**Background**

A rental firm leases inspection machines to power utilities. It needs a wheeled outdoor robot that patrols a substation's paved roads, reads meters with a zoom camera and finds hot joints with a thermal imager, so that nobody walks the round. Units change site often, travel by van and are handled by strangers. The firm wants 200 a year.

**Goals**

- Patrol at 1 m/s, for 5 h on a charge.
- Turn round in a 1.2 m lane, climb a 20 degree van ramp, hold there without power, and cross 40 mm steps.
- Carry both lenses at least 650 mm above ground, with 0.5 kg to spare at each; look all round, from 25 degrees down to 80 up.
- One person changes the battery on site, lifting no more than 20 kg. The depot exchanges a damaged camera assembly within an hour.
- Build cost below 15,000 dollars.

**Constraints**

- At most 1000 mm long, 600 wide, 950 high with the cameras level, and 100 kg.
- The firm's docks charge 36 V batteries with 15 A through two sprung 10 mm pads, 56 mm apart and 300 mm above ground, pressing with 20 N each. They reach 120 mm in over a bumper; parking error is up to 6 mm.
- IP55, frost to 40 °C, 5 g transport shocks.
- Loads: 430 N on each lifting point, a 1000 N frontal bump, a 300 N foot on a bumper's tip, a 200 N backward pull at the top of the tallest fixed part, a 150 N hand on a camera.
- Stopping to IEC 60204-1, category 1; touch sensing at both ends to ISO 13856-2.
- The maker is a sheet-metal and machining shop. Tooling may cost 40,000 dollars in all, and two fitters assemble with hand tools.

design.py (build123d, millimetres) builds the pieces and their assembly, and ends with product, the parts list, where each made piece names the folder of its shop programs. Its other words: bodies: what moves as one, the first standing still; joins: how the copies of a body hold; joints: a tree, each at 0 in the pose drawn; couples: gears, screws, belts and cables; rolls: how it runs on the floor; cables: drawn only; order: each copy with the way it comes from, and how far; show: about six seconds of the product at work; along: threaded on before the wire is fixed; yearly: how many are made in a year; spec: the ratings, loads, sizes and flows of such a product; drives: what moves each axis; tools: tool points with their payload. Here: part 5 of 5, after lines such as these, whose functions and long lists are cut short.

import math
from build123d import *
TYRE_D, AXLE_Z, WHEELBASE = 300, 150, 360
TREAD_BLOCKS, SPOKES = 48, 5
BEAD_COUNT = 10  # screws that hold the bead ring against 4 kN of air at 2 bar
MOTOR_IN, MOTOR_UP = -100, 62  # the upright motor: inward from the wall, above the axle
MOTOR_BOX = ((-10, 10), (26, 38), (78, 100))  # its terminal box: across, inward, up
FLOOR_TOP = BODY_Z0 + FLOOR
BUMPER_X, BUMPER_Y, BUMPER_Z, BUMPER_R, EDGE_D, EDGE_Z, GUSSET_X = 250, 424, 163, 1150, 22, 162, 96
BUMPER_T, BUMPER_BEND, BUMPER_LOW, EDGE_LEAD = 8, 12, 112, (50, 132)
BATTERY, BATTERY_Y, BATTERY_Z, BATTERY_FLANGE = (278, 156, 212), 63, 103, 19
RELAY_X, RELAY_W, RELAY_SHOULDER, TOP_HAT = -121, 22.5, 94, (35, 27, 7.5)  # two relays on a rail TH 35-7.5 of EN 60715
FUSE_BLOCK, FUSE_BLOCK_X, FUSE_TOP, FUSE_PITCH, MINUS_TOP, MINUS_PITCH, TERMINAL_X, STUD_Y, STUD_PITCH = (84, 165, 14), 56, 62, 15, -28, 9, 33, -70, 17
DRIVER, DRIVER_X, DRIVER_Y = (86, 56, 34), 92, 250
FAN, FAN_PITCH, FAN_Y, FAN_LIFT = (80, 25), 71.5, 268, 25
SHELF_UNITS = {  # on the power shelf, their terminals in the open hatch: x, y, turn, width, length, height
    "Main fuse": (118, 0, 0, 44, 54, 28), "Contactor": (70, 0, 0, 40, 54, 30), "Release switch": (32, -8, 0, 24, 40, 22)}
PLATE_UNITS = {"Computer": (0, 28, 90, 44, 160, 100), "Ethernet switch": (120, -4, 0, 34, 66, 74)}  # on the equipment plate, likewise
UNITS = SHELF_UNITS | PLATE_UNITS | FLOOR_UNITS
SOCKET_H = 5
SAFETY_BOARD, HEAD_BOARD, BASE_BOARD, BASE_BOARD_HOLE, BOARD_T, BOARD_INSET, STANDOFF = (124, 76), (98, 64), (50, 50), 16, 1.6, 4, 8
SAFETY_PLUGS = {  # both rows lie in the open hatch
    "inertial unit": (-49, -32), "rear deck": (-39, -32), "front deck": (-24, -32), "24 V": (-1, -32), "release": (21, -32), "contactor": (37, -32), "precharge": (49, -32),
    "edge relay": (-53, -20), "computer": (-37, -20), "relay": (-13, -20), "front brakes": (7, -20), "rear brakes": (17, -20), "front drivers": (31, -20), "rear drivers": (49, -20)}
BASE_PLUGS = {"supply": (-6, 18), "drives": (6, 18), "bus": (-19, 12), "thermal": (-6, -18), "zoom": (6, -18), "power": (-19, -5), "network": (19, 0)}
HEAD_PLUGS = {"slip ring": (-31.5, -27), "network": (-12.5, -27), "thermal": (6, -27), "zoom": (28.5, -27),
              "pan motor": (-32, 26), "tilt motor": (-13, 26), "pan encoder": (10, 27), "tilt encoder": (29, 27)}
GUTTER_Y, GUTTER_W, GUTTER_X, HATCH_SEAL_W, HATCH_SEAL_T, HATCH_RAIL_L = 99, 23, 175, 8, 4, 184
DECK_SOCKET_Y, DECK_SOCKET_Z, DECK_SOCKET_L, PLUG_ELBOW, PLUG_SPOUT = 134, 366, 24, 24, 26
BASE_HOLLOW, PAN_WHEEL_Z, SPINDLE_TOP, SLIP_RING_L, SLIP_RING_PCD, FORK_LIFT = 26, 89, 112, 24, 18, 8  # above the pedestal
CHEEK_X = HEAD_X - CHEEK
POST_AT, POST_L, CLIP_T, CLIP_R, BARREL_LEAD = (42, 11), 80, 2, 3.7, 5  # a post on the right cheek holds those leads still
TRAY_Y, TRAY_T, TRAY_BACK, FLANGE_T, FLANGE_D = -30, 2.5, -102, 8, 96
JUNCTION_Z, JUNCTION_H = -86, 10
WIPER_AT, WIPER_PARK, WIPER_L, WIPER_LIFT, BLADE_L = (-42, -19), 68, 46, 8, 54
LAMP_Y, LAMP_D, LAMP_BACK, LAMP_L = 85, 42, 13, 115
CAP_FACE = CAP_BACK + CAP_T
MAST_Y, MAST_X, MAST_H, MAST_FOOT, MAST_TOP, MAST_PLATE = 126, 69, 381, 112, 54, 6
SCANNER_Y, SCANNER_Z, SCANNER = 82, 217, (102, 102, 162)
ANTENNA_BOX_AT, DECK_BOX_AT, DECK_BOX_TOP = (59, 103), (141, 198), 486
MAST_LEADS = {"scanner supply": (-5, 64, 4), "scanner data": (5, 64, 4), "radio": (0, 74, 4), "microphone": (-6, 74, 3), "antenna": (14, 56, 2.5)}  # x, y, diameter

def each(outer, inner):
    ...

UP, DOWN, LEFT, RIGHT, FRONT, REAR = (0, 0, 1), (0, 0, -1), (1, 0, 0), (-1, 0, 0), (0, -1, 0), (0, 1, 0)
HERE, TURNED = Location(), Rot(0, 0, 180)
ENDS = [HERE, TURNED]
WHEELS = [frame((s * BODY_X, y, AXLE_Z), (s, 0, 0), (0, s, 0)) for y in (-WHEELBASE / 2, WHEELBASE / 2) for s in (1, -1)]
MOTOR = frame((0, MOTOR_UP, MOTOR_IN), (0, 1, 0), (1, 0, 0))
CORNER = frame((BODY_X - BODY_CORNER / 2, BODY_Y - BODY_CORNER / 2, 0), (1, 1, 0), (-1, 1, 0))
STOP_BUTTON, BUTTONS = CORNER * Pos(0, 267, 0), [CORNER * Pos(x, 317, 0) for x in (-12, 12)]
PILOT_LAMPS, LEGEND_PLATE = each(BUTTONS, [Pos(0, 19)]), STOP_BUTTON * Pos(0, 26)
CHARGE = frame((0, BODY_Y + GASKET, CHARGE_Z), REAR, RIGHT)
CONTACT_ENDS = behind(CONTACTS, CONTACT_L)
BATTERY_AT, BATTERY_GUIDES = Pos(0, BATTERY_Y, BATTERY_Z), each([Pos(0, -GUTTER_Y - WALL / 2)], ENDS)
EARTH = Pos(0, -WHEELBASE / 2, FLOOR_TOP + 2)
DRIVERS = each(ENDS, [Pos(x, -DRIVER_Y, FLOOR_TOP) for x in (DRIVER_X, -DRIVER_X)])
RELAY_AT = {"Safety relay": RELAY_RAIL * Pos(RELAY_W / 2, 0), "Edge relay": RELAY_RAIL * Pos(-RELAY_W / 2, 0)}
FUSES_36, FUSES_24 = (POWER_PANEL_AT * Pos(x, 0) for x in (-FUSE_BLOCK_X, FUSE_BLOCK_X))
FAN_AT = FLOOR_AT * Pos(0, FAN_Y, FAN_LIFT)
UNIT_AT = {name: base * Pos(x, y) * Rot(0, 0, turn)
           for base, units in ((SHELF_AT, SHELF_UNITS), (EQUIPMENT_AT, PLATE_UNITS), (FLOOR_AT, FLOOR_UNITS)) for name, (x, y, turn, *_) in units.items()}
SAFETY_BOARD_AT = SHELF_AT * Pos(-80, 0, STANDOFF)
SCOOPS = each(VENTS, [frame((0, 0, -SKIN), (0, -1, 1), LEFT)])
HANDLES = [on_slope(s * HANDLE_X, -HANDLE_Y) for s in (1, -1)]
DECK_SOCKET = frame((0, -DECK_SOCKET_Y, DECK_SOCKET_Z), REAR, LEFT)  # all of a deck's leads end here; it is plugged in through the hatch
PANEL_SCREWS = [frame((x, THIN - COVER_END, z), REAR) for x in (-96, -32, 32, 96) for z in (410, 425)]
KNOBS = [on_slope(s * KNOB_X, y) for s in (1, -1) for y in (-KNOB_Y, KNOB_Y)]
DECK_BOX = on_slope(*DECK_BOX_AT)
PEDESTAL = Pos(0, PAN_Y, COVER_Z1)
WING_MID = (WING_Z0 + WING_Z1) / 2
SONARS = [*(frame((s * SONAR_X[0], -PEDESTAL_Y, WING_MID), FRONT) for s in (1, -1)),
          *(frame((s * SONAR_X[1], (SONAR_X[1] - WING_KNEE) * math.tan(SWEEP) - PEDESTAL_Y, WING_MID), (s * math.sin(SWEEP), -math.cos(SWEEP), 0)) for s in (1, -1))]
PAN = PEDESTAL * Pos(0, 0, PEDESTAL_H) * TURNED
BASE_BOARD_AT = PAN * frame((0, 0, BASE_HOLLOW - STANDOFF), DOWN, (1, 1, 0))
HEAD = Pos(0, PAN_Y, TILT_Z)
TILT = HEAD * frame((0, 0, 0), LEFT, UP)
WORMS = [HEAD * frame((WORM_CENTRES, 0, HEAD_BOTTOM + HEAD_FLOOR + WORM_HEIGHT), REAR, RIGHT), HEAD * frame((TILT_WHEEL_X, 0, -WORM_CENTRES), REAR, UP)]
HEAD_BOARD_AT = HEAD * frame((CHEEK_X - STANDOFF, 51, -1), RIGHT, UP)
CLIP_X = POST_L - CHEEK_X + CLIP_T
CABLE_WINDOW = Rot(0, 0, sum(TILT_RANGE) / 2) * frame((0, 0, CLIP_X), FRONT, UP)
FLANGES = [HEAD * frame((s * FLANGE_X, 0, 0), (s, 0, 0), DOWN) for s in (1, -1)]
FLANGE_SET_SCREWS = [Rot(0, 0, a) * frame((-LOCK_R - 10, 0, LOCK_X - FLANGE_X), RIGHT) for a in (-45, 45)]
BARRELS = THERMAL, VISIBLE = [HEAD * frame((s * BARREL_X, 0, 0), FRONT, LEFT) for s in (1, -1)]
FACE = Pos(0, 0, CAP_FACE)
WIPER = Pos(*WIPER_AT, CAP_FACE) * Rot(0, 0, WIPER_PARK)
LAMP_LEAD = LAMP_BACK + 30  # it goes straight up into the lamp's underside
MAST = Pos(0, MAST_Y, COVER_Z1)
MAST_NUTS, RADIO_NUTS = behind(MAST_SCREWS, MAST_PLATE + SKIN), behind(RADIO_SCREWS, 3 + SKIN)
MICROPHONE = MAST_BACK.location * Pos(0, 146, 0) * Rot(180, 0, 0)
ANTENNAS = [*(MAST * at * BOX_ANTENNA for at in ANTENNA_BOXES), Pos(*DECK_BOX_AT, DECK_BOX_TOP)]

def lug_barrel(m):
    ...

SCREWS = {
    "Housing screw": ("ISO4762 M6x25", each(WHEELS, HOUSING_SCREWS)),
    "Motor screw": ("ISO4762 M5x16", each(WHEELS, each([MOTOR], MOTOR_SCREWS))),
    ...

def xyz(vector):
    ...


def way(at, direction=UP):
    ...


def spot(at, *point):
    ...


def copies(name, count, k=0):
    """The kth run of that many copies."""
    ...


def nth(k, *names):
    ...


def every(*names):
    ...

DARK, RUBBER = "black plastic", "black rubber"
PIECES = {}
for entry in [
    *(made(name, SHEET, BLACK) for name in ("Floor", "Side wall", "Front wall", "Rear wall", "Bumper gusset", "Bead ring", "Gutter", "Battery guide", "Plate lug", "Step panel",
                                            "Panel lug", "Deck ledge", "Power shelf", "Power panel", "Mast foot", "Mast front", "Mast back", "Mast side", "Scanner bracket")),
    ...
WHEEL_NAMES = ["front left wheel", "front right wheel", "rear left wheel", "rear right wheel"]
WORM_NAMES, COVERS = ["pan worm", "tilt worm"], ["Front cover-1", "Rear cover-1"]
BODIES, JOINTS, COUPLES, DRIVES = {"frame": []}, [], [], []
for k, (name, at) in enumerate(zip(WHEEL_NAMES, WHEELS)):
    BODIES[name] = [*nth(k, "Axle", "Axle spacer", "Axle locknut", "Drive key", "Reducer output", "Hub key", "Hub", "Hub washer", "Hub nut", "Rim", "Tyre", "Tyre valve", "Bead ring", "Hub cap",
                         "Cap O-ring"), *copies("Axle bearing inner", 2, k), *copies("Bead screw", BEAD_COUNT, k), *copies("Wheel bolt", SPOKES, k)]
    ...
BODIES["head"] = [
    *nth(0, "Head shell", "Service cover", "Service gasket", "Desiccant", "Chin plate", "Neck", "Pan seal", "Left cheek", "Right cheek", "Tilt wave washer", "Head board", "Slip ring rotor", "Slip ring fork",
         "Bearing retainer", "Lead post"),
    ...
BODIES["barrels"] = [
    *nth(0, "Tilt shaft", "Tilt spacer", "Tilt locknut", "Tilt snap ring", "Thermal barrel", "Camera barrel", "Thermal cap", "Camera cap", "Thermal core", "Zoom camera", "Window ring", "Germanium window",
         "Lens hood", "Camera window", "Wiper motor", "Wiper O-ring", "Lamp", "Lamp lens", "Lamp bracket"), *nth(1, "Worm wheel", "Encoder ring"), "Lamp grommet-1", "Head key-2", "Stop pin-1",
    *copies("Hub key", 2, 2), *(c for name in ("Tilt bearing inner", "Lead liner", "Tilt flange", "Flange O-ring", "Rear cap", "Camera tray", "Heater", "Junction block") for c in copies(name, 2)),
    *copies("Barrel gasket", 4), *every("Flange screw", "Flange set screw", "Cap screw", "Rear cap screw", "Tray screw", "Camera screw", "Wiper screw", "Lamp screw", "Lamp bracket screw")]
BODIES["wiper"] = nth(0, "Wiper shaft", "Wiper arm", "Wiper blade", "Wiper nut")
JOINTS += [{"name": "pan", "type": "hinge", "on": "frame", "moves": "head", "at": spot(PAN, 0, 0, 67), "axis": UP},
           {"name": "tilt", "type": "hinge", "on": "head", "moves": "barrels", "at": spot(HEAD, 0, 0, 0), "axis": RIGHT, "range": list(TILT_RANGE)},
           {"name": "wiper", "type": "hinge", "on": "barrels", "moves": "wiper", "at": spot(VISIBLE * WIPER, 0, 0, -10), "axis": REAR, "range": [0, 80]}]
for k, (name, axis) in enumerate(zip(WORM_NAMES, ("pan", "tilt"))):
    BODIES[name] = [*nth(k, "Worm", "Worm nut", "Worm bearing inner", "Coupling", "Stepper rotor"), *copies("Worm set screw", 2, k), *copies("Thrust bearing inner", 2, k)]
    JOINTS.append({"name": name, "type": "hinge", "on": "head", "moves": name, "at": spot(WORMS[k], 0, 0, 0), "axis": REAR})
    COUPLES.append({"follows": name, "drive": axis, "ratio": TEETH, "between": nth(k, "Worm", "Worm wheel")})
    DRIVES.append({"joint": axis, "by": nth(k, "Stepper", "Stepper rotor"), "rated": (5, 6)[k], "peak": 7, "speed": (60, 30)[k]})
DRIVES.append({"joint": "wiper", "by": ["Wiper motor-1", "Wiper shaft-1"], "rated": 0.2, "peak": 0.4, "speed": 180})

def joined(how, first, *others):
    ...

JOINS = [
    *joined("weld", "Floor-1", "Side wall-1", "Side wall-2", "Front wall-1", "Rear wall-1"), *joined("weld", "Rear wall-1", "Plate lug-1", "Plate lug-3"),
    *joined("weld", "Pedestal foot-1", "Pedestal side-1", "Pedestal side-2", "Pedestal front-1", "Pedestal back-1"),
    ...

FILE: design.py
for k in range(2):
    JOINS += [*joined("weld", f"Side wall-{k + 1}", "Front wall-1", "Rear wall-1", *nth(k, "Hatch rail", "Shelf rail", "Battery rail", "Battery guide"), *copies("Gutter", 2)),
              *joined("glue", f"Rim gasket-{k + 1}", "Side wall-1", "Side wall-2", ("Front wall-1", "Rear wall-1")[k]), *joined("glue", *nth(k, "Side wall", "Rim seal")),
              *joined("glue", f"Gutter-{k + 1}", *copies("Hatch seal", 2, k)), *joined("press", f"Battery rail-{k + 1}", *copies("Battery nut", 2, k)),
              *joined("press", ("Front wall-1", "Rear wall-1")[k], *copies("Bumper nut", 4, k)), *joined("snap", *nth(k, "Deck socket", "Deck plug")),
              *joined("weld", f"Bumper plate-{k + 1}", *copies("Bumper gusset", 2, k)), *joined("glue", *nth(k, "Bumper plate", "Safety edge")),
              *joined("weld", f"Side wall-{k + 1}", f"Plate lug-{2 * k + 2}", *copies("Panel lug", 2, k), f"Deck ledge-{k + 1}", f"Deck ledge-{4 - k}"),
              *joined("weld", *nth(k, "Deck bridge", "Socket bracket")), *joined("weld", COVERS[k], *copies("Deck foot", 2, k)), *joined("press", *nth(k, "Contact washer", "Contact boot")),
              *joined("weld", COVERS[k], *nth(k, "Deck bridge", "Bulkhead")), *joined("glue", COVERS[k], *copies("Vent scoop", 5, k)), *joined("press", COVERS[k], f"Deck sleeve-{k + 1}"),
              *joined("press", ("Left cheek-1", "Right cheek-1")[k], f"Tilt seal-{k + 1}", *copies("Cheek dowel", 2, k)), *joined("glue", ("Thermal barrel-1", "Camera barrel-1")[k], f"Tilt flange-{k + 1}"),
              *joined("press", "Neck-1", f"Pan bearing outer-{k + 1}"), *joined("press", *nth(k, "Mast side", "Mast grommet")), *joined("weld", f"Pedestal side-{k + 1}", *copies("Wing plate", 2, k)),
              *joined("press", *nth(k, "Worm", "Worm bearing inner")), *joined("glue", *nth(k, "Worm wheel", "Encoder ring"))]
for k in range(4):
    JOINS += [*joined("press", f"Axle housing-{k + 1}", f"Axle seal-{k + 1}", *copies("Axle bearing outer", 2, k)), *joined("press", *nth(k, "Cap O-ring", "Rim", "Hub cap")),
              *joined("clamp", *nth(k, "Reducer input", "Wheel motor rotor")), *joined("glue", *nth(k, "Tyre", "Tyre valve")), *joined("press", *nth(k, "Deck ledge", "Deck pin"))]


def put(names, direction=None, travel=40):
    names = [names] if isinstance(names, str) else names
    return {"put": names, **({"from": list(direction), "travel": travel} if direction else {})}


def led(names, *moves):
    return {"put": [names] if isinstance(names, str) else names, "path": [list(move) for move in moves]}


def driven(name, count=None, k=0):
    """Steps that drive the kth run of those screws, one for each direction."""
    places, steps = SCREWS[name][1], {}
    count = count or len(places)
    for copy, at in zip(copies(name, count, k), places[k * count:]):
        steps.setdefault(tuple(way(at)), []).append(copy)
    return [put(names, direction, int(SCREWS[name][0].split("x")[1]) + 2) for direction, names in steps.items()]


def group(name, steps, *how, path=None):
    """Built aside, then put in."""
    return [{"group": name, "steps": steps}, led("@" + name, *path) if path else put("@" + name, *how)]


def pressed(name, places, k=0, on=HERE):
    """Steps that press in the kth run of those nuts."""
    return [put(copy, way(on * at), 6) for copy, at in zip(copies(name, len(places), k), places)]


def rings(name, k):
    return nth(k, f"{name} inner", f"{name} outer")


def drive_steps(k):
    out, back, one = way(WHEELS[k]), way(WHEELS[k], DOWN), lambda name: f"{name}-{k + 1}"
    return [
        *group(f"axle {k + 1}", [put(one("Axle housing")), put(rings("Axle bearing", 2 * k + 1), out, 25), put(one("Axle"), out, 95), put(one("Axle spacer"), back, 70),
                                 put(rings("Axle bearing", 2 * k), back, 60), put(one("Axle seal"), out, 55), put(one("Axle locknut"), back, 45), put(one("Drive key"), way(WHEELS[k], LEFT), 10),
                                 put(one("Housing O-ring"), back, 50)], out, 55),
        *group(f"gear motor {k + 1}", [put(nth(k, "Reducer case", "Reducer input", "Reducer output")), put(nth(k, "Wheel motor", "Wheel motor rotor"), UP, 35),
                                       *driven("Motor screw", 4, k)], path=[[46 * back[0], 0, 0], [0, math.copysign(10, WHEELS[k].position.Y), 0], [0, 0, 280]]),
        *driven("Housing screw", 4, k), put(one("Hub key"), way(WHEELS[k], LEFT), 10), put(one("Hub"), out, 45), put(one("Hub washer"), out, 25), put(one("Hub nut"), out, 20)]


def wheel_steps(k):
    out, back, one = way(WHEELS[k]), way(WHEELS[k], DOWN), lambda name: f"{name}-{k + 1}"
    return [*group(f"wheel {k + 1}", [put(one("Rim")), put(nth(k, "Tyre", "Tyre valve"), back, 75), put(one("Bead ring"), back, 15), *driven("Bead screw", BEAD_COUNT, k)], out, 70),
            *driven("Wheel bolt", SPOKES, k), *group(f"hub cap {k + 1}", [put(one("Hub cap")), put(one("Cap O-ring"), back, 10)], out, 15)]


def bumper_steps(k):
    out = way(ENDS[k], FRONT)
    return [put(f"Gland-{k + 1}", out, 10),
            *group(f"bumper {k + 1}", [put(f"Bumper plate-{k + 1}"), put(copies("Bumper gusset", 2, k), DOWN, 60), put(f"Safety edge-{k + 1}", out, 30)], out, 30), *driven("Bumper screw", 4, k)]


def worm_steps(k):
    top, one = way(WORMS[k], (0, 1, 0)), lambda name: f"{name}-{k + 1}"
    worm = [put(one("Worm")), put(rings("Thrust bearing", 2 * k), FRONT, 22), put(rings("Thrust bearing", 2 * k + 1), FRONT, 16), put(one("Worm nut"), FRONT, 10),
            put(rings("Worm bearing", k), REAR, 15), put(one("Coupling"), REAR, 10)]
    return [put(one("Worm block")), *group(f"worm {k + 1}", worm, FRONT, 82), put(one("Worm cap"), FRONT, 10), *driven("Worm cap screw", 2, k),
            put(nth(k, "Stepper", "Stepper rotor"), REAR, 15), *driven("Stepper screw", 4, k), put(copies("Worm set screw", 2, k), top, 25),
            put(one("Encoder shim"), top, 20), put(one("Encoder head"), top, 20), *driven("Sensor screw", 1, k)]


def barrel_steps(k):
    one, inward = lambda name: f"{name}-{k + 1}", way(FLANGES[k], DOWN)
    optics = [[put("Thermal cap-1"), put("Window ring-1", FRONT, 35), put("Germanium window-1", FRONT, 35)],
              [put("Camera cap-1"), put("Lens hood-1", FRONT, 45), put("Camera window-1", FRONT, 35),
               *group("wiper motor", [put(["Wiper motor-1", "Wiper shaft-1"]), put("Wiper O-ring-1", FRONT, 20)], REAR, 30), *driven("Wiper screw"),
               *group("wiper", [put("Wiper arm-1"), put("Wiper blade-1", way(VISIBLE * WIPER, LEFT), 35)], FRONT, 30), put("Wiper nut-1", FRONT, 10)]][k]
    tray = [put(one("Camera tray")), put([("Thermal core-1", "Zoom camera-1")[k], one("Heater"), one("Junction block")], UP, 10), *driven("Camera screw", 6, k)]
    lamp = [put("Lamp grommet-1", UP, 10), put("Lamp bracket-1", UP, 10), *driven("Lamp bracket screw"), put(["Lamp-1", "Lamp lens-1"], UP, 30), *driven("Lamp screw")]
    return [put(("Thermal barrel-1", "Camera barrel-1")[k]), put(one("Tilt flange"), inward, 25), *driven("Flange screw", 4, k), put(one("Flange O-ring"), inward, 10),
            put(f"Barrel gasket-{2 * k + 1}", FRONT, 10),
            *group(f"optics {k + 1}", [*optics, *group(f"tray {k + 1}", tray, REAR, 20), *driven("Tray screw", 2, k)], FRONT, 235), *driven("Cap screw", 4, k), *(lamp if k else [])]


def deck_steps(k):
    vents = [step for n, at in enumerate(SCOOPS, k * len(SCOOPS) + 1)
             for step in group(f"vent {n}", [put(f"Vent scoop-{n}"), put(f"Vent membrane-{n}", way(ENDS[k] * at, DOWN), 6)], DOWN, 90)]
    return [put(f"Deck bridge-{k + 1}"), put(f"Socket bracket-{k + 1}", DOWN, 10), put(COVERS[k], UP, 110), put(f"Bulkhead-{k + 1}", way(ENDS[k], REAR), 10), put(copies("Deck foot", 2, k), DOWN, 30),
            *vents, *(put(copy, way(ENDS[k] * at), 10) for copy, at in zip(copies("Handle", 2, k), HANDLES)), *driven("Handle screw", 4, k),
            put(f"Step panel-{k + 1}", way(ENDS[k], REAR), 10), *driven("Panel screw", len(PANEL_SCREWS), k), put(f"Deck sleeve-{k + 1}", UP, 12),
            put(f"Deck socket-{k + 1}", way(ENDS[k], REAR), 30), put(f"Deck socket nut-{k + 1}", way(ENDS[k], FRONT), 25)]


HEAD_STEPS = [
    put("Head shell-1"), put("Chin plate-1", FRONT, 5), *driven("Chin screw"),
    *group("pan bearing", [put("Neck-1"), put(rings("Pan bearing", 0), DOWN, 25), put("Pan seal-1", DOWN, 10), put("Pan spindle-1", DOWN, 70), put("Pan spacer-1", UP, 50),
                           put(rings("Pan bearing", 1), UP, 50), put("Pan spacer-2", UP, 40), put("Head key-1", RIGHT, 10), put("Base O-ring-2", UP, 60),
                           put(["Slip ring-1", "Slip ring rotor-1"], UP, 28), *driven("Slip ring screw")], DOWN, 70), *driven("Neck screw"),
    *group("pan wheel", [put("Worm wheel-1"), put("Encoder ring-1", UP, 15)], path=[[0, 0, 42], [120, 0, 0]]), led("Pan locknut-1", [0, 0, 22], [100, 0, 0]),
    *group("pan drive", [*worm_steps(0), put(copies("Fork spacer", 2), UP, 10), put("Slip ring fork-1", UP, 10), *driven("Fork screw")], LEFT, 80), *driven("Pan block screw"),
    *group("tilt drive", [
        put("Right cheek-1"), put(rings("Tilt bearing", 1), LEFT, 10), put("Bearing retainer-1", LEFT, 10), *driven("Retainer screw"),
        put(["Stop pin-2", "Stop pin-3", *copies("Cheek dowel", 2, 1)], LEFT, 10), put("Head gasket-2", LEFT, 20),
        *group("tilt shaft", [put("Tilt shaft-1"), put("Head key-2", UP, 10),
                              *(led(copy, [x, 0, 0], [20 * v for v in way(TILT * CABLE_WINDOW)]) for copy, x in zip(copies("Lead liner", 2), (-14, 14))),
                              *group("tilt wheel", [put("Worm wheel-2"), put("Stop pin-1", RIGHT, 15), put("Encoder ring-2", LEFT, 15)], RIGHT, 80),
                              put("Tilt spacer-1", RIGHT, 60)], LEFT, 55),
        put("Tilt snap ring-1", RIGHT, 35), put("Tilt locknut-1", LEFT, 135), put(rings("Tilt bearing", 0), LEFT, 45), put("Tilt seal-2", RIGHT, 32),
        *group("tilt worm", worm_steps(1), DOWN, 90), *driven("Tilt block screw"),
        put("Lead post-1", LEFT, 10), put("Lead clip-2", LEFT, 10), put("Lead clip-1", LEFT, 10), *driven("Clip screw")], RIGHT, 175), *driven("Cheek screw", 6, 1),
    *group("left cheek", [put("Left cheek-1"), put("Tilt seal-1", LEFT, 10), put(copies("Cheek dowel", 2), RIGHT, 10), put("Head gasket-1", RIGHT, 20), put("Tilt wave washer-1", RIGHT, 10),
                          put(copies("Standoff", 4, 1), RIGHT, 10), put("Head board-1", RIGHT, 10), *driven("Board screw", 4, 1)], LEFT, 65), *driven("Cheek screw", 6, 0),
    put(copies("Hub key", 2, 2), DOWN, 10),
    # Each barrel's lead already lies in the shaft. It is plugged in through the barrel's open rear, and all leads to the head board through the service opening
    *group("thermal barrel", barrel_steps(0), LEFT, 30), *group("camera barrel", barrel_steps(1), RIGHT, 30),
    *(put(copy, way(at), 42) for copy, at in zip(every("Flange set screw"), each(FLANGES, FLANGE_SET_SCREWS))),
    put(["Barrel gasket-2", "Barrel gasket-4"], REAR, 10), put(copies("Rear cap", 2), REAR, 10), *driven("Rear cap screw"), put("Service gasket-1", REAR, 10),
    *group("service cover", [put("Service cover-1"), put("Desiccant-1", FRONT, 10), *driven("Desiccant screw")], REAR, 25), *driven("Service screw")]
PEDESTAL_STEPS = [
    put("Pedestal foot-1"), put("Pedestal back-1", UP, 20), put(copies("Pedestal side", 2), FRONT, 170), put(copies("Wing plate", 4), FRONT, 170), put("Pedestal front-1", FRONT, 30),
    put("Pedestal top-1", UP, 20), *(put(nth(k, "Sonar", "Sonar face"), way(at), 30) for k, at in enumerate(SONARS)),
    put("Base O-ring-1", UP, 10), put("Pan base-1", UP, 10), *driven("Base screw"), put("Spindle O-ring-1", UP, 10), *group("head", HEAD_STEPS, UP, 20), *driven("Spindle screw"),
    put(copies("Standoff", 4, 2), DOWN, 180), put("Base board-1", DOWN, 170), *driven("Board screw", 4, 2)]
MAST_STEPS = [
    put("Mast foot-1"), put("Mast front-1", FRONT, 90), *pressed("Mast nut", MAST_NUTS[:4]), *pressed("Radio nut", RADIO_NUTS),
    put("Cable seal-1", UP, 10), *driven("Cable seal screw"), put("Mast side-1", LEFT, 10), put("Mast side-2", RIGHT, 10),
    put("Mast grommet-1", LEFT, 10), put("Mast grommet-2", RIGHT, 10), *driven("Mast screw", 4, 0),
    *group("mast back", [put("Mast back-1"), *pressed("Mast nut", MAST_NUTS[4:8], 1), put(["Microphone-1", "Microphone dome-1"], way(MICROPHONE), 15)], REAR, 60), *driven("Mast screw", 4, 1),
    *group("scanner", [put("Scanner bracket-1"), *pressed("Mast nut", MAST_NUTS[8:], 2), put(["Scanner-1", "Scanner window-1"], REAR, 10), *driven("Scanner screw")], REAR, 70), *driven("Mast screw", 4, 2),
    put("Radio-1", FRONT, 10), *driven("Radio screw"), put("Antenna box-1", LEFT, 10), put("Antenna box-2", RIGHT, 10), *driven("Antenna box screw"), *driven("Blank screw"), put(copies("Antenna", 2), UP, 15)]
ORDER = [
    put("Floor-1"), put("Side wall-1", LEFT), put("Side wall-2", RIGHT), put("Front wall-1", FRONT, 90), put("Rear wall-1", REAR, 90),
    *(put([f"Hatch rail-{k + 1}", f"Deck ledge-{k + 1}", f"Deck ledge-{4 - k}"], outward, 10) for k, outward in enumerate((LEFT, RIGHT))),
    *(put([*nth(k, "Battery rail", "Shelf rail"), *copies("Plate lug", 2, k), *copies("Panel lug", 2, k)], inward, 10) for k, inward in enumerate((RIGHT, LEFT))),
    put("Battery guide-1", RIGHT, 10), put("Battery guide-2", LEFT, 10),
    put(copies("Gutter", 2), UP, 35), put(copies("Deck pin", 4), UP, 30), put(copies("Drain plug", 2), DOWN, 10),
    put(copies("Bumper nut", 4), REAR, 10), put(copies("Bumper nut", 4, 1), FRONT, 10),
    *(led(copies("Battery nut", 2, k), [0, 0, -8], [x, 0, 0], [0, 0, 140]) for k, x in enumerate((-40, 40))),
    put("Earth washer-1", UP, 290), put("Earth lug-1", UP, 290), put("Earth screw-1", UP, 290),
    *(step for k in range(4) for step in drive_steps(k)),
    put([*copies("Servo driver", 4), "Converter 24 V-1"], UP, 290), led(nth(0, "Brake chopper", "Charge diode", "Inertial unit"), [0, 60, 0], [0, 0, 300]),
    *driven("Driver screw"), put(copies("Floor unit screw", 2), UP, 290), led(every("Floor unit screw")[2:], [0, 0, 45], [0, 60, 0], [0, 0, 260]),
    put(copies("Fan standoff", 4), UP, 290), put("Fan-1", UP, 260), *driven("Fan screw"),
    put(["Stop button-1", *copies("Push button", 2), *copies("Pilot lamp", 2), "Legend plate-1"], way(CORNER), 45), put(["Stop button nut-1", *copies("Push button nut", 2)], way(CORNER, DOWN), 42),
    *group("charging contacts", [put("Charge block-1"),
                                 *(step for n in (1, 2) for step in group(f"contact {n}", [put(f"Charge contact-{n}"), put(f"Contact O-ring-{n}", FRONT, 20)], REAR, 25)),
                                 *(put(copies(name, 2), FRONT, 15) for name in ("Contact washer", "Contact nut", "Charge lug", "Lug washer")), *driven("Lug screw"),
                                 put(copies("Contact boot", 2), FRONT, 25), put("Charge gasket-1", FRONT, 30)], REAR, 30), *driven("Charge block screw"),
    *bumper_steps(0), *bumper_steps(1),
    *group("power panel", [put("Power panel-1"), put(["Terminal block-1", "Fuse block-1"], REAR, 10), *driven("Fuse block screw")], path=[[0, 60, 0], [0, 0, 250]]),
    led(every("Power panel screw"), [0, 60, 0], [0, 0, 250]), put(copies("Rubber mount", 4), UP, 180),
    *group("equipment", [put("Equipment plate-1"), put(nth(0, *PLATE_UNITS, "Relay rail"), UP, 10), *driven("Unit screw"), *driven("Relay rail screw"),
                         put("Safety relay-1", UP, 10), put("Edge relay-1", UP, 120)], UP, 180), *driven("Plate screw"),
    *group("power shelf", [put("Power shelf-1"), put(nth(0, *SHELF_UNITS), UP, 10), *driven("Shelf unit screw"), put(copies("Standoff", 4), UP, 10), put("Safety board-1", UP, 10),
                           *driven("Board screw", 4, 0)], path=[[0, -60, 0], [0, 0, 90]]), *driven("Shelf screw"),
    put(copies("Hatch seal", 4), UP, 10), put([*copies("Rim gasket", 2), *copies("Rim seal", 2)], UP, 10),
    # The tub is wired while it is open. Each deck is wired on the bench, and comes down with no lead hanging from it
    *group("front deck", [*deck_steps(0), *group("pedestal", PEDESTAL_STEPS, UP, 12), *driven("Deck bolt", 4, 0)], UP, 80), *driven("Deck screw", 4, 0),

    *group("rear deck", [*deck_steps(1), put("Rating plate-1", FRONT, 5), put("Deck grommet-1", way(DECK_BOX), 12),
                         *group("deck antenna", [put("Deck antenna box-1"), put(copies("Deck box insert", 2), way(DECK_BOX, DOWN), 10), put("Antenna-3", UP, 15),
                                                 put("Antenna washer-1", DOWN, 100), put("Antenna nut-1", DOWN, 100)], way(DECK_BOX), 10), *driven("Deck box screw"),
                         *group("mast", MAST_STEPS, UP, 12), *driven("Deck bolt", 4, 1)], UP, 80), *driven("Deck screw", 4, 1),
    led("Deck plug-1", [0, 55, 0], [0, 0, 60]), led("Deck plug-2", [0, -55, 0], [0, 0, 60]), *(step for k in range(4) for step in wheel_steps(k)),
    # The battery goes in through the hatch, as it is changed
    led("Battery-1", [0, 1 - GUTTER_Y + BATTERY[1] / 2 - BATTERY_Y, 0], [0, 0, 300], [420, 0, 0]), *driven("Battery screw"), led("Hatch-1", [0, 0, 52], [420, 0, 0]),
    *(put(copy, way(at), 15) for copy, at in zip(copies("Star knob", 4), KNOBS))]


def cable(d, *corners, finish=RUBBER):
    """A lead in straight runs, with bends of 3.3 diameters; a body's name among the corners carries those that follow it."""
    body, bodies, points = "frame", [], []
    for corner in corners:
        if isinstance(corner, str):
            body = corner
        else:
            bodies.append(body)
            points.append(Vector(*corner))
    runs = [(b - a).normalized() for a, b in zip(points, points[1:])]
    through = [(bodies[0], points[0], runs[0])]
    for body, point, before, after in zip(bodies[1:], points[1:], runs, runs[1:]):
        setback = 3.3 * d * math.tan(math.radians(before.get_angle(after)) / 2)
        through += [(body, point - before * setback, before), (body, point + after * setback, after)]
    through.append((bodies[-1], points[-1], runs[-1]))
    kept = [b for a, b in zip([None, *through], through) if a is None or (b[1] - a[1]).length > 0.5]
    return {"d": d, "finish": finish, "through": [[body, xyz(point), xyz(direction)] for body, point, direction in kept]}


def lead(d, start, runs, end, *onward, body="frame", **more):
    """A lead in runs along the axes: z370 goes to that height, a bare letter as far as the end lies. Further corners may follow."""
    corners = [list(start)]
    for run in runs.split():
        k = "xyz".index(run[0])
        corners.append([*corners[-1][:k], float(run[1:]) if run[1:] else end[k], *corners[-1][k + 1:]])
    return cable(d, body, *corners, *onward, **more)


def hop(d, start, z, end, **more):
    """Up to that height, straight across, and down."""
    return cable(d, start, (*start[:2], z), (*end[:2], z), end, **more)


def on(at, *points):
    return [spot(at, *point) for point in points]


def socket(unit, x, y):
    return spot(UNIT_AT[unit], x, y, UNITS[unit][5] + SOCKET_H)


def relay(name, x, y):
    return spot(RELAY_AT[name], x, y, RELAY_SHOULDER)


def fused(fuses, side, row):
    """A fuse's terminal on a distribution block; side 1 is toward the robot's right."""
    return spot(fuses, side * TERMINAL_X, FUSE_TOP - row * FUSE_PITCH, FUSE_BLOCK[2] + 4)


def minus(fuses, side, row):
    return spot(fuses, side * TERMINAL_X, MINUS_TOP - row * MINUS_PITCH, FUSE_BLOCK[2] + 4)


def stud(fuses, side):
    """It feeds the fuses on that side; the middle one is minus."""
    return spot(fuses, side * STUD_PITCH, STUD_Y - 5, FUSE_BLOCK[2] + 8)


def charge_lug(k):
    return spot(CHARGE * CONTACT_ENDS[k] * lug_barrel(5), 0, 0, 8)


def deck_plug(k, y, z):
    return spot(ENDS[k] * DECK_SOCKET, PLUG_SPOUT, y, PLUG_ELBOW + z)


def deck_socket(k, x, y):
    return spot(ENDS[k] * DECK_SOCKET, x, y, -DECK_SOCKET_L)


def driver(k, x, y):
    return spot(DRIVERS[k], x, y, DRIVER[2] + SOCKET_H)


def battery(x):
    """Its sockets lie in the open, ahead of the power shelf."""
    return spot(BATTERY_AT, x, -18, BATTERY[2])


def motor(i, j, along, z):
    """On the terminal box of the wheel motor in that quarter."""
    return i * MOTOR_LEAD_X, j * (WHEELBASE / 2 + along), z


def safety(plug):
    return spot(SAFETY_BOARD_AT, *SAFETY_PLUGS[plug], BOARD_T)


def head(plug, out=BOARD_T):
    return spot(HEAD_BOARD_AT, *HEAD_PLUGS[plug], out)


def base(plug, out=BOARD_T):
    return spot(BASE_BOARD_AT, *BASE_PLUGS[plug], out)


def mast(name, height):
    return spot(MAST, *MAST_LEADS[name][:2], height)


def scanner(name):
    return mast(name, SCANNER_Z + 40), spot(MAST, MAST_LEADS[name][0], SCANNER_Y, SCANNER_Z + 40)


def sonar(k):
    """Up the middle of the pedestal, and out to a sonar."""
    return spot(PEDESTAL, *((8, -12), (-8, -12), (16, -4), (-16, -4))[k], WING_MID), *on(PEDESTAL * SONARS[k], (0, 0, -44), (0, 0, -26))


def loom(d, k, pin, first, *onward):
    """From the back of a deck's socket, and up through the deck."""
    start = deck_socket(k, *pin)
    return cable(d, start, (start[0], first[1], start[2]), first, *onward)


def base_lead(plug, side):
    """Its loop in the pedestal lets the head lift 80, to be unplugged."""
    return loom(4, 0, (3 * side, -4), *on(PEDESTAL, (3 * side, 14, 28), (60 * side, 60, 28), (60 * side, 60, 110)), base(plug, 50), base(plug))


def tail(plug):
    """From the slip ring down through spindle and base board, and up into its socket."""
    x, y, _ = Vector(BASE_PLUGS[plug]).normalized() * 4.2
    return cable(2.2, *on(BASE_BOARD_AT, (x, y, BASE_HOLLOW - STANDOFF - SPINDLE_TOP + SLIP_RING_L), (x, y, 20)), base(plug, 20), base(plug))


def barrel_lead(k, plug, out, y, z):
    """A lead for torsion: round to its clip, in at the shaft's window, along the axis to the barrel's far side, and back to the junction block."""
    side = (1, -1)[k]
    x = CLIP_X + side * CLIP_R
    return cable(BARREL_LEAD, "head", head(plug), head(plug, out), *on(HEAD, (CHEEK_X - STANDOFF - out, y, z), (x, y, 0), (x, 0, 0)),
                 "barrels", *on(BARRELS[k], (25 * side, 0, 0), (25 * side, 0, JUNCTION_Z), (25 * side, JUNCTION_TOP, JUNCTION_Z)))


def outlet(d, at, x, z, up, *corners):
    """From a barrel's junction block."""
    return cable(d, "barrels", *on(at, (x, JUNCTION_TOP, JUNCTION_Z + z), (x, up, JUNCTION_Z + z), *corners))


RED, ORANGE, GREEN = "red rubber", "orange rubber", "green rubber"
MOTOR_LEAD_X, MOTOR_BOX_Z, JUNCTION_TOP, ROTOR_TOP = 31, [AXLE_Z + MOTOR_UP + z for z in MOTOR_BOX[2]], TRAY_Y + JUNCTION_H, SPINDLE_TOP + 10
EDGE_RUN = [(EDGE_LEAD[0], y, z) for y, z in ((-350, EDGE_LEAD[1]), (-390, EDGE_Z - 2), (-412.2, EDGE_Z - 2))]
# Rails. 36 V, 40 A, 6 mm2: battery, switch-fuse, and the terminal block's inner bus; its minus bus is bonded to the floor. The power button works the battery's own switch.
# Charging, 15 A, 4 mm2: plus contact, blocking diode, a 20 A fuse on that bus, switch-fuse, battery. No voltage comes back to the bare contacts, and the isolator cuts them off.
# In frost the battery's charge switch stays open, and the dock feeds its heater, until the cells are above 0 C.
# By CAN the computer reads charge and temperature, ends the charge, and shuts down with a tenth of it in hand.
# 36 V drives, 4 x 7 A (17 A peak): through the contactor, after 0.4 s of precharge by 10 ohms and a 3 A fuse, to the block's outer bus, and from there by 2 x 1.5 mm2 to the brake
# chopper (20 A) and each servo driver (15 A). Each has a motor lead and an encoder lead; CAN and the safety signals each go to one of a pair, and a link passes them on.
# 24 V, 8 A (7.3 A at most), its input fused 10 A: converter, fuse block, and from there computer 3 A, switch with the radio on its Ethernet 2 A, scanner 1 A, fan 1 A, and
# in one lead to the safety board its logic 1 A, the four brakes 2 A, the head 3 A and the head's drives 3 A; these two have two slip ring ways each, and four back.
# 12 V, 0.5 A (0.2 A used), from the safety board's regulator: four sonars through the front deck's plug, the microphone through the rear one's, and the inertial unit.
# The computer only reads them. The front plug carries 20 ways (head 4, RS-485 2, Ethernet 8, sonars 6), the rear one 18 (scanner 6, radio 8, microphone 4).
# The head board, on the computer's RS-485, drives both steppers and the wiper, reads both encoders, and gives 24 V to the heaters and 12 V, 2 A to cameras and lamp.
# Each camera has its own Ethernet way: barrel lead, head board, four slip ring ways, base board, deck plug, switch.
# Stop, category 1 of IEC 60204-1. The safety relay's two channels run through the stop button and the edge relay; the reset button and the contactor's mirror contact arm it.
# It cuts pan, tilt and wiper at once, and has the drivers ramp down at 2 m/s2; after 0.8 s it takes their torque off, opens the contactor and cuts the brakes, which hold 32 N m a wheel.
# The edge relay opens when either edge is pressed, shorted or cut off. Within 1.2 m of anything that sonars (ahead) or scanner (astern) see, the speed is 0.1 m/s: an edge
# then stops the robot in 5.5 mm, within its own rubber. On slopes over 15 degrees the speed is 0.3 m/s, the creep 0.05 m/s and the ramp 0.5 m/s2.
# Backwards it always creeps.
# The release switch under the hatch lifts the brakes for pushing. The harness passes the battery under its rails, clear of its way out
# Small plugs, lugs and cable ties are not drawn, and a lead of several cores ends on its first fuse, though the others go on to their own screws of the block
CABLES = [
    # 36 V
    hop(5, battery(94), 380, socket("Main fuse", 12, -18), finish=RED),
    hop(5, socket("Main fuse", -12, -18), 380, socket("Contactor", 0, -18), finish=RED),
    lead(5, socket("Main fuse", -2, -12), "z380 x156 z345 y156 z263 y z142 x z", stud(FUSES_36, 1), finish=RED),
    lead(5, socket("Contactor", -12, -18), "z386 x144 z352 y156 z263 y z156 x z", stud(FUSES_36, -1), finish=RED),
    lead(5, battery(116), "z336 x150 y156 z263 y z149 x z", stud(FUSES_36, 0)),
    lead(5, minus(FUSES_36, 1, 5), "x z140 y z", spot(EARTH * lug_barrel(6), 0, 0, 8), finish=GREEN),
    lead(6, fused(FUSES_36, -1, 1), "x136 z255 y x z", driver(0, -4, 10)),
    lead(6, fused(FUSES_36, -1, 2), "x128 y x z", driver(1, -4, 10)),
    lead(6, fused(FUSES_36, -1, 5), "y-102 x150 y150 x99 z186 y x z", driver(2, 8, 10)),
    lead(6, fused(FUSES_36, -1, 4), "y-102 x150 y246 x y288 z198 y z", driver(3, -4, 10)),
    lead(3, fused(FUSES_36, 1, 4), "y-102 z213 x-147 y156 x-102 y213 x-10 y150 z348 y x z", safety("precharge")),
    lead(5, fused(FUSES_36, 1, 3), "x z157 y z", socket("Converter 24 V", -7, 22)),
    cable(5, fused(FUSES_36, -1, 3), Vector(fused(FUSES_36, -1, 3)) + (23, 0, 0), socket("Brake chopper", 6, 28)),
    # Charging, and the battery's CAN and power button
    lead(4, fused(FUSES_36, 1, 5), "y z140 x z", socket("Charge diode", 8, -12), finish=RED),
    lead(4, socket("Charge diode", 8, 12), "z140 x-144 z194 y273 z x y", charge_lug(1), finish=RED),
    lead(4, minus(FUSES_36, -1, 3), "y-106 x150 y270 z x y", charge_lug(0)),
    hop(3, battery(44), 370, socket("Computer", -10, -44)),
    hop(3, battery(76), 370, spot(BUTTONS[1], 0, 7, -24)),
    # 24 V
    lead(3, socket("Converter 24 V", -24, 14), "z149 y x z", stud(FUSES_24, 1), finish=RED),
    lead(3, socket("Converter 24 V", -14, 14), "z159 y x z", stud(FUSES_24, -1), finish=RED),
    lead(3, socket("Converter 24 V", -19, 14), "z154 y x z", stud(FUSES_24, 0)),
    lead(5, fused(FUSES_24, -1, 3), "y-104 z220 x-150 y153 x-114 z330 x z363 y z", safety("24 V")),
    lead(4, fused(FUSES_24, 1, 2), "x-147 z255 y219 z369 x y z", socket("Computer", 10, 66)),
    lead(3, fused(FUSES_24, 1, 3), "x-129 y-102 z249 x-150 y144 x y168 z336 y z", socket("Ethernet switch", 8, 24)),
    lead(3.5, fused(FUSES_24, 1, 4), "x-156 y231 z x-55 y x", deck_plug(1, 3, 4)),
    lead(3, fused(FUSES_24, 1, 5), "x-156 y267 x-96 y z x", spot(FAN_AT, -FAN[0] / 2, 28, 12)),
    # Stop circuit, pilot lamps and safety edges
    lead(4, spot(STOP_BUTTON, 0, -10, -30), "z237 y309 x-99 z348 y x z", relay("Edge relay", 5, 44)),
    hop(3, relay("Edge relay", 0, 28), 344, relay("Safety relay", 0, 28)),
    hop(5, safety("relay"), 363, relay("Safety relay", 7, -36)),
    hop(3, safety("edge relay"), 361, relay("Edge relay", -5, -42)),
    hop(3, relay("Safety relay", 0, 38), 374, spot(BUTTONS[0], 0, 7, -24)),
    lead(3, safety("contactor"), "z390 x y z", socket("Contactor", -6, -8)),
    hop(4, safety("release"), 381, socket("Release switch", 0, 12)),
    lead(3, safety("computer"), "z360 y x z", socket("Computer", -10, 66)),
    *(cable(1.5, *on(lamp, (0, 0, -12), (0, 0, -18)), spot(button, 0, 7, -18)) for lamp, button in zip(PILOT_LAMPS, BUTTONS)),
    lead(3, relay("Edge relay", 5, -36), "z345 x-153 z258 y-213 x y-279 z y", *on(HERE, *EDGE_RUN)),
    lead(3, relay("Edge relay", -5, 38), "z345 y282 z x y", *on(TURNED, *EDGE_RUN)),
    # Wheels: the drivers' signals, motors and encoders, brakes
    lead(4, safety("front drivers"), "z358 y150 z321 x-108 z189 x-153 y x z", driver(1, -32, 10)),
    lead(4, safety("rear drivers"), "z356 y153 z384 x z222 y z", driver(2, 32, 10)),
    lead(3, socket("Computer", 10, -66), "z360 x156 z240 y-111 x135 y x z", driver(0, 8, 10)),
    lead(3, socket("Computer", 10, 44), "z360 y309 x z156 y z", driver(2, 20, 10)),
    lead(4, driver(0, 20, 10), "z156 y-268 x y z", driver(1, -16, 10)),
    hop(4, driver(2, -4, 10), 180, driver(3, 8, 10)),
    *(cable(d, motor(i, j, along, MOTOR_BOX_Z[0]), motor(i, j, along, z), (i * MOTOR_LEAD_X, j * y, z), (i * x, j * y, z), (i * x, j * y, FLOOR_TOP + DRIVER[2] + SOCKET_H), finish=finish)
      for i in (1, -1) for j in (1, -1) for d, along, x, y, z, finish in ((6, 5, 72, 230, 170, ORANGE), (4, -5, 60, 242, 163, GREEN))),
    lead(3, safety("front brakes"), "z360 y165 z381 x-156 z261 y z345 x z", motor(-1, -1, 0, MOTOR_BOX_Z[1])),
    lead(3, safety("rear brakes"), "z357 y x z", motor(-1, 1, 0, MOTOR_BOX_Z[1])),
    *(cable(3, *(spot(at * MOTOR, 0, MOTOR_BOX[1][1], sum(MOTOR_BOX[2]) / 2) for at in pair)) for pair in (WHEELS[:2], WHEELS[2:])),
    # Network, inertial unit, and the plugs of both decks
    hop(4, socket("Computer", 10, -44), 366, socket("Ethernet switch", -8, 24)),
    lead(3, socket("Computer", 10, 22), "z378 x-147 z243 y-147 x z144 y z", socket("Inertial unit", 0, -8)),
    lead(3, safety("inertial unit"), "z355 y150 z225 x-150 y x-96 z144 x z", socket("Inertial unit", 0, 8)),
    lead(4, safety("front deck"), "z353 y162 x-153 z264 y z330 x45 z x", deck_plug(0, 3, -3)),
    lead(3, socket("Computer", 10, -22), "z360 y210 z231 y144 x150 y x99 z x", deck_plug(0, -3, -3)),
    lead(3.5, socket("Ethernet switch", 8, -24), "z336 x156 z255 y x132 z x", deck_plug(0, 3, 3)),
    lead(3.5, socket("Ethernet switch", 8, 0), "z336 x156 z249 y-108 x102 y-132 z y x", deck_plug(0, -3, 3)),
    lead(3, safety("rear deck"), "z y134 x-55 y x", deck_plug(1, -3, 4)),
    lead(3, socket("Computer", -10, 44), "z y x", deck_plug(1, -5, -2)),
    lead(3.5, socket("Ethernet switch", -8, -24), "z y209 x-40 y x", deck_plug(1, 5, -2)),
    lead(3.5, socket("Ethernet switch", -8, 8), "z x-45 y x", deck_plug(1, 0, -5)),
    # Front deck: sonars, base board, slip ring
    *(loom(3, 0, pin, *sonar(k)) for k, pin in enumerate(((2, 5.5), (-2, 5.5), (6, 1.5), (-6, 1.5)))),
    base_lead("power", 1), base_lead("network", -1),
    *map(tail, ("supply", "drives", "bus", "thermal", "zoom")),
    # Rear deck and mast
    loom(4, 1, (5, -3), *scanner("scanner supply")), loom(4, 1, (-5, -3), *scanner("scanner data")),
    loom(4, 1, (0, 4), mast("radio", 60), *on(MAST, (0, 30, 120), (0, 0, 120))),
    loom(3, 1, (6, 3), mast("microphone", 60), spot(MAST, 0, 64, 138), spot(MAST * MICROPHONE, 0, 0, -10)),
    *(cable(2.5, *on(MAST, (8 * s, 0, 124), (8 * s, 16, 124), (36 * s, *ANTENNA_BOX_AT)), *on(at, (0, 0, -36), (0, 0, -12))) for s, at in zip((1, -1), ANTENNAS)),
    cable(2.5, *on(MAST, (7, 0, 112), (7, 20, 112)), mast("antenna", 90), mast("antenna", -36), *on(DECK_BOX, (0, 0, -22), (0, 0, 6)), *on(ANTENNAS[2], (0, 0, -40), (0, 0, -12))),
    # Head and barrels
    lead(3.5, head("network"), "x z704 y-144 z728 y z", spot(PAN, 2.2, 0, ROTOR_TOP), body="head"),
    lead(3, head("pan motor"), "x22 z x", spot(WORMS[0], 8, 24, 77), body="head"),
    lead(3, head("tilt motor"), "x0 z x", spot(WORMS[1], 0, 27, 77), body="head"),
    lead(3, head("pan encoder"), "x y-152 z y", spot(WORMS[0], 16, 20, 17), body="head"),
    lead(3, head("tilt encoder"), "x y-156 z y", spot(WORMS[1], 16, 20, 17), body="head"),
    cable(3.5, "head", head("slip ring"), head("slip ring", 40), *on(PAN, (-2.2, 0, ROTOR_TOP + 13), (-2.2, 0, ROTOR_TOP))),
    barrel_lead(0, "thermal", 74, 78, -4), barrel_lead(1, "zoom", 24, 68, 40),
    *(outlet(4, at, -25 * s, 0, -5.5, (-25 * s, -5.5, -20), (-12 * s, -5.5, 4), (-12 * s, -5.5, z)) for at, s, z in ((THERMAL, 1, 30), (VISIBLE, -1, 18))),
    *(outlet(3, at, 0, 6, -4, (0, -4, -52)) for at in BARRELS),
    outlet(3, VISIBLE, -31, -6, -8, (*WIPER_AT, 60), (*WIPER_AT, CAP_FACE - 52)),
    outlet(3, VISIBLE, 0, -6, 41, (0, 41, LAMP_LEAD), (0, LAMP_Y - LAMP_D / 2 + 1, LAMP_LEAD))]

product = {
    "name": "Wheeled substation inspection robot",
    "yearly": 200,
    "pieces": PIECES,
    "bodies": BODIES,
    "joins": JOINS,
    "joints": JOINTS,
    "couples": COUPLES,
    "drives": DRIVES,
    "rolls": {"along": FRONT, "wheels": [[name, f"Tyre-{k + 1}"] for k, name in enumerate(WHEEL_NAMES)]},
    "tools": [{"on": "Camera cap-1", "at": spot(VISIBLE * FACE, 0, 0, 0), "payload_kg": 0.5}, {"on": "Thermal cap-1", "at": spot(THERMAL * FACE, 0, 0, 0), "payload_kg": 0.5}],
    "cables": CABLES,
    "order": ORDER,
    "show": [{"move": {"roll": 500}, "seconds": 1.5}, {"move": {"pan": 60, "tilt": 35}, "seconds": 1.2}, {"move": {"pan": -50, "tilt": 70}, "seconds": 1.8},
             {"move": {"wiper": 80}, "seconds": 0.5}, {"move": {"wiper": 0}, "seconds": 0.5}, {"move": {"pan": 0, "tilt": 0, "roll": 900}, "seconds": 2}],
    "spec": {"grams": 80000, "volts": 36, "run_hours": 5, "ip": 55, "hot": {"Heater-1": 45, "Heater-2": 45},
             # Two handles lift it; a bump; a foot on the bumper's tip; a hand on mast and barrel; a wheel's peak torque
             "loads": [{"on": "Handle-1", "newtons": 491, "way": UP}, {"on": "Bumper plate-1", "newtons": 1000, "way": REAR, "at": [0, -BUMPER_Y, BUMPER_Z]},
                       {"on": "Bumper plate-2", "newtons": 300, "way": DOWN, "at": [BUMPER_X - 10, 385, BUMPER_Z + BUMPER_T]},
                       {"on": "Mast front-1", "newtons": 200, "way": REAR, "at": spot(MAST, 0, 0, MAST_H - 20)},
                       {"on": "Thermal cap-1", "newtons": 150, "way": DOWN}, {"joint": "front left wheel", "newton_metres": 60}]},
}
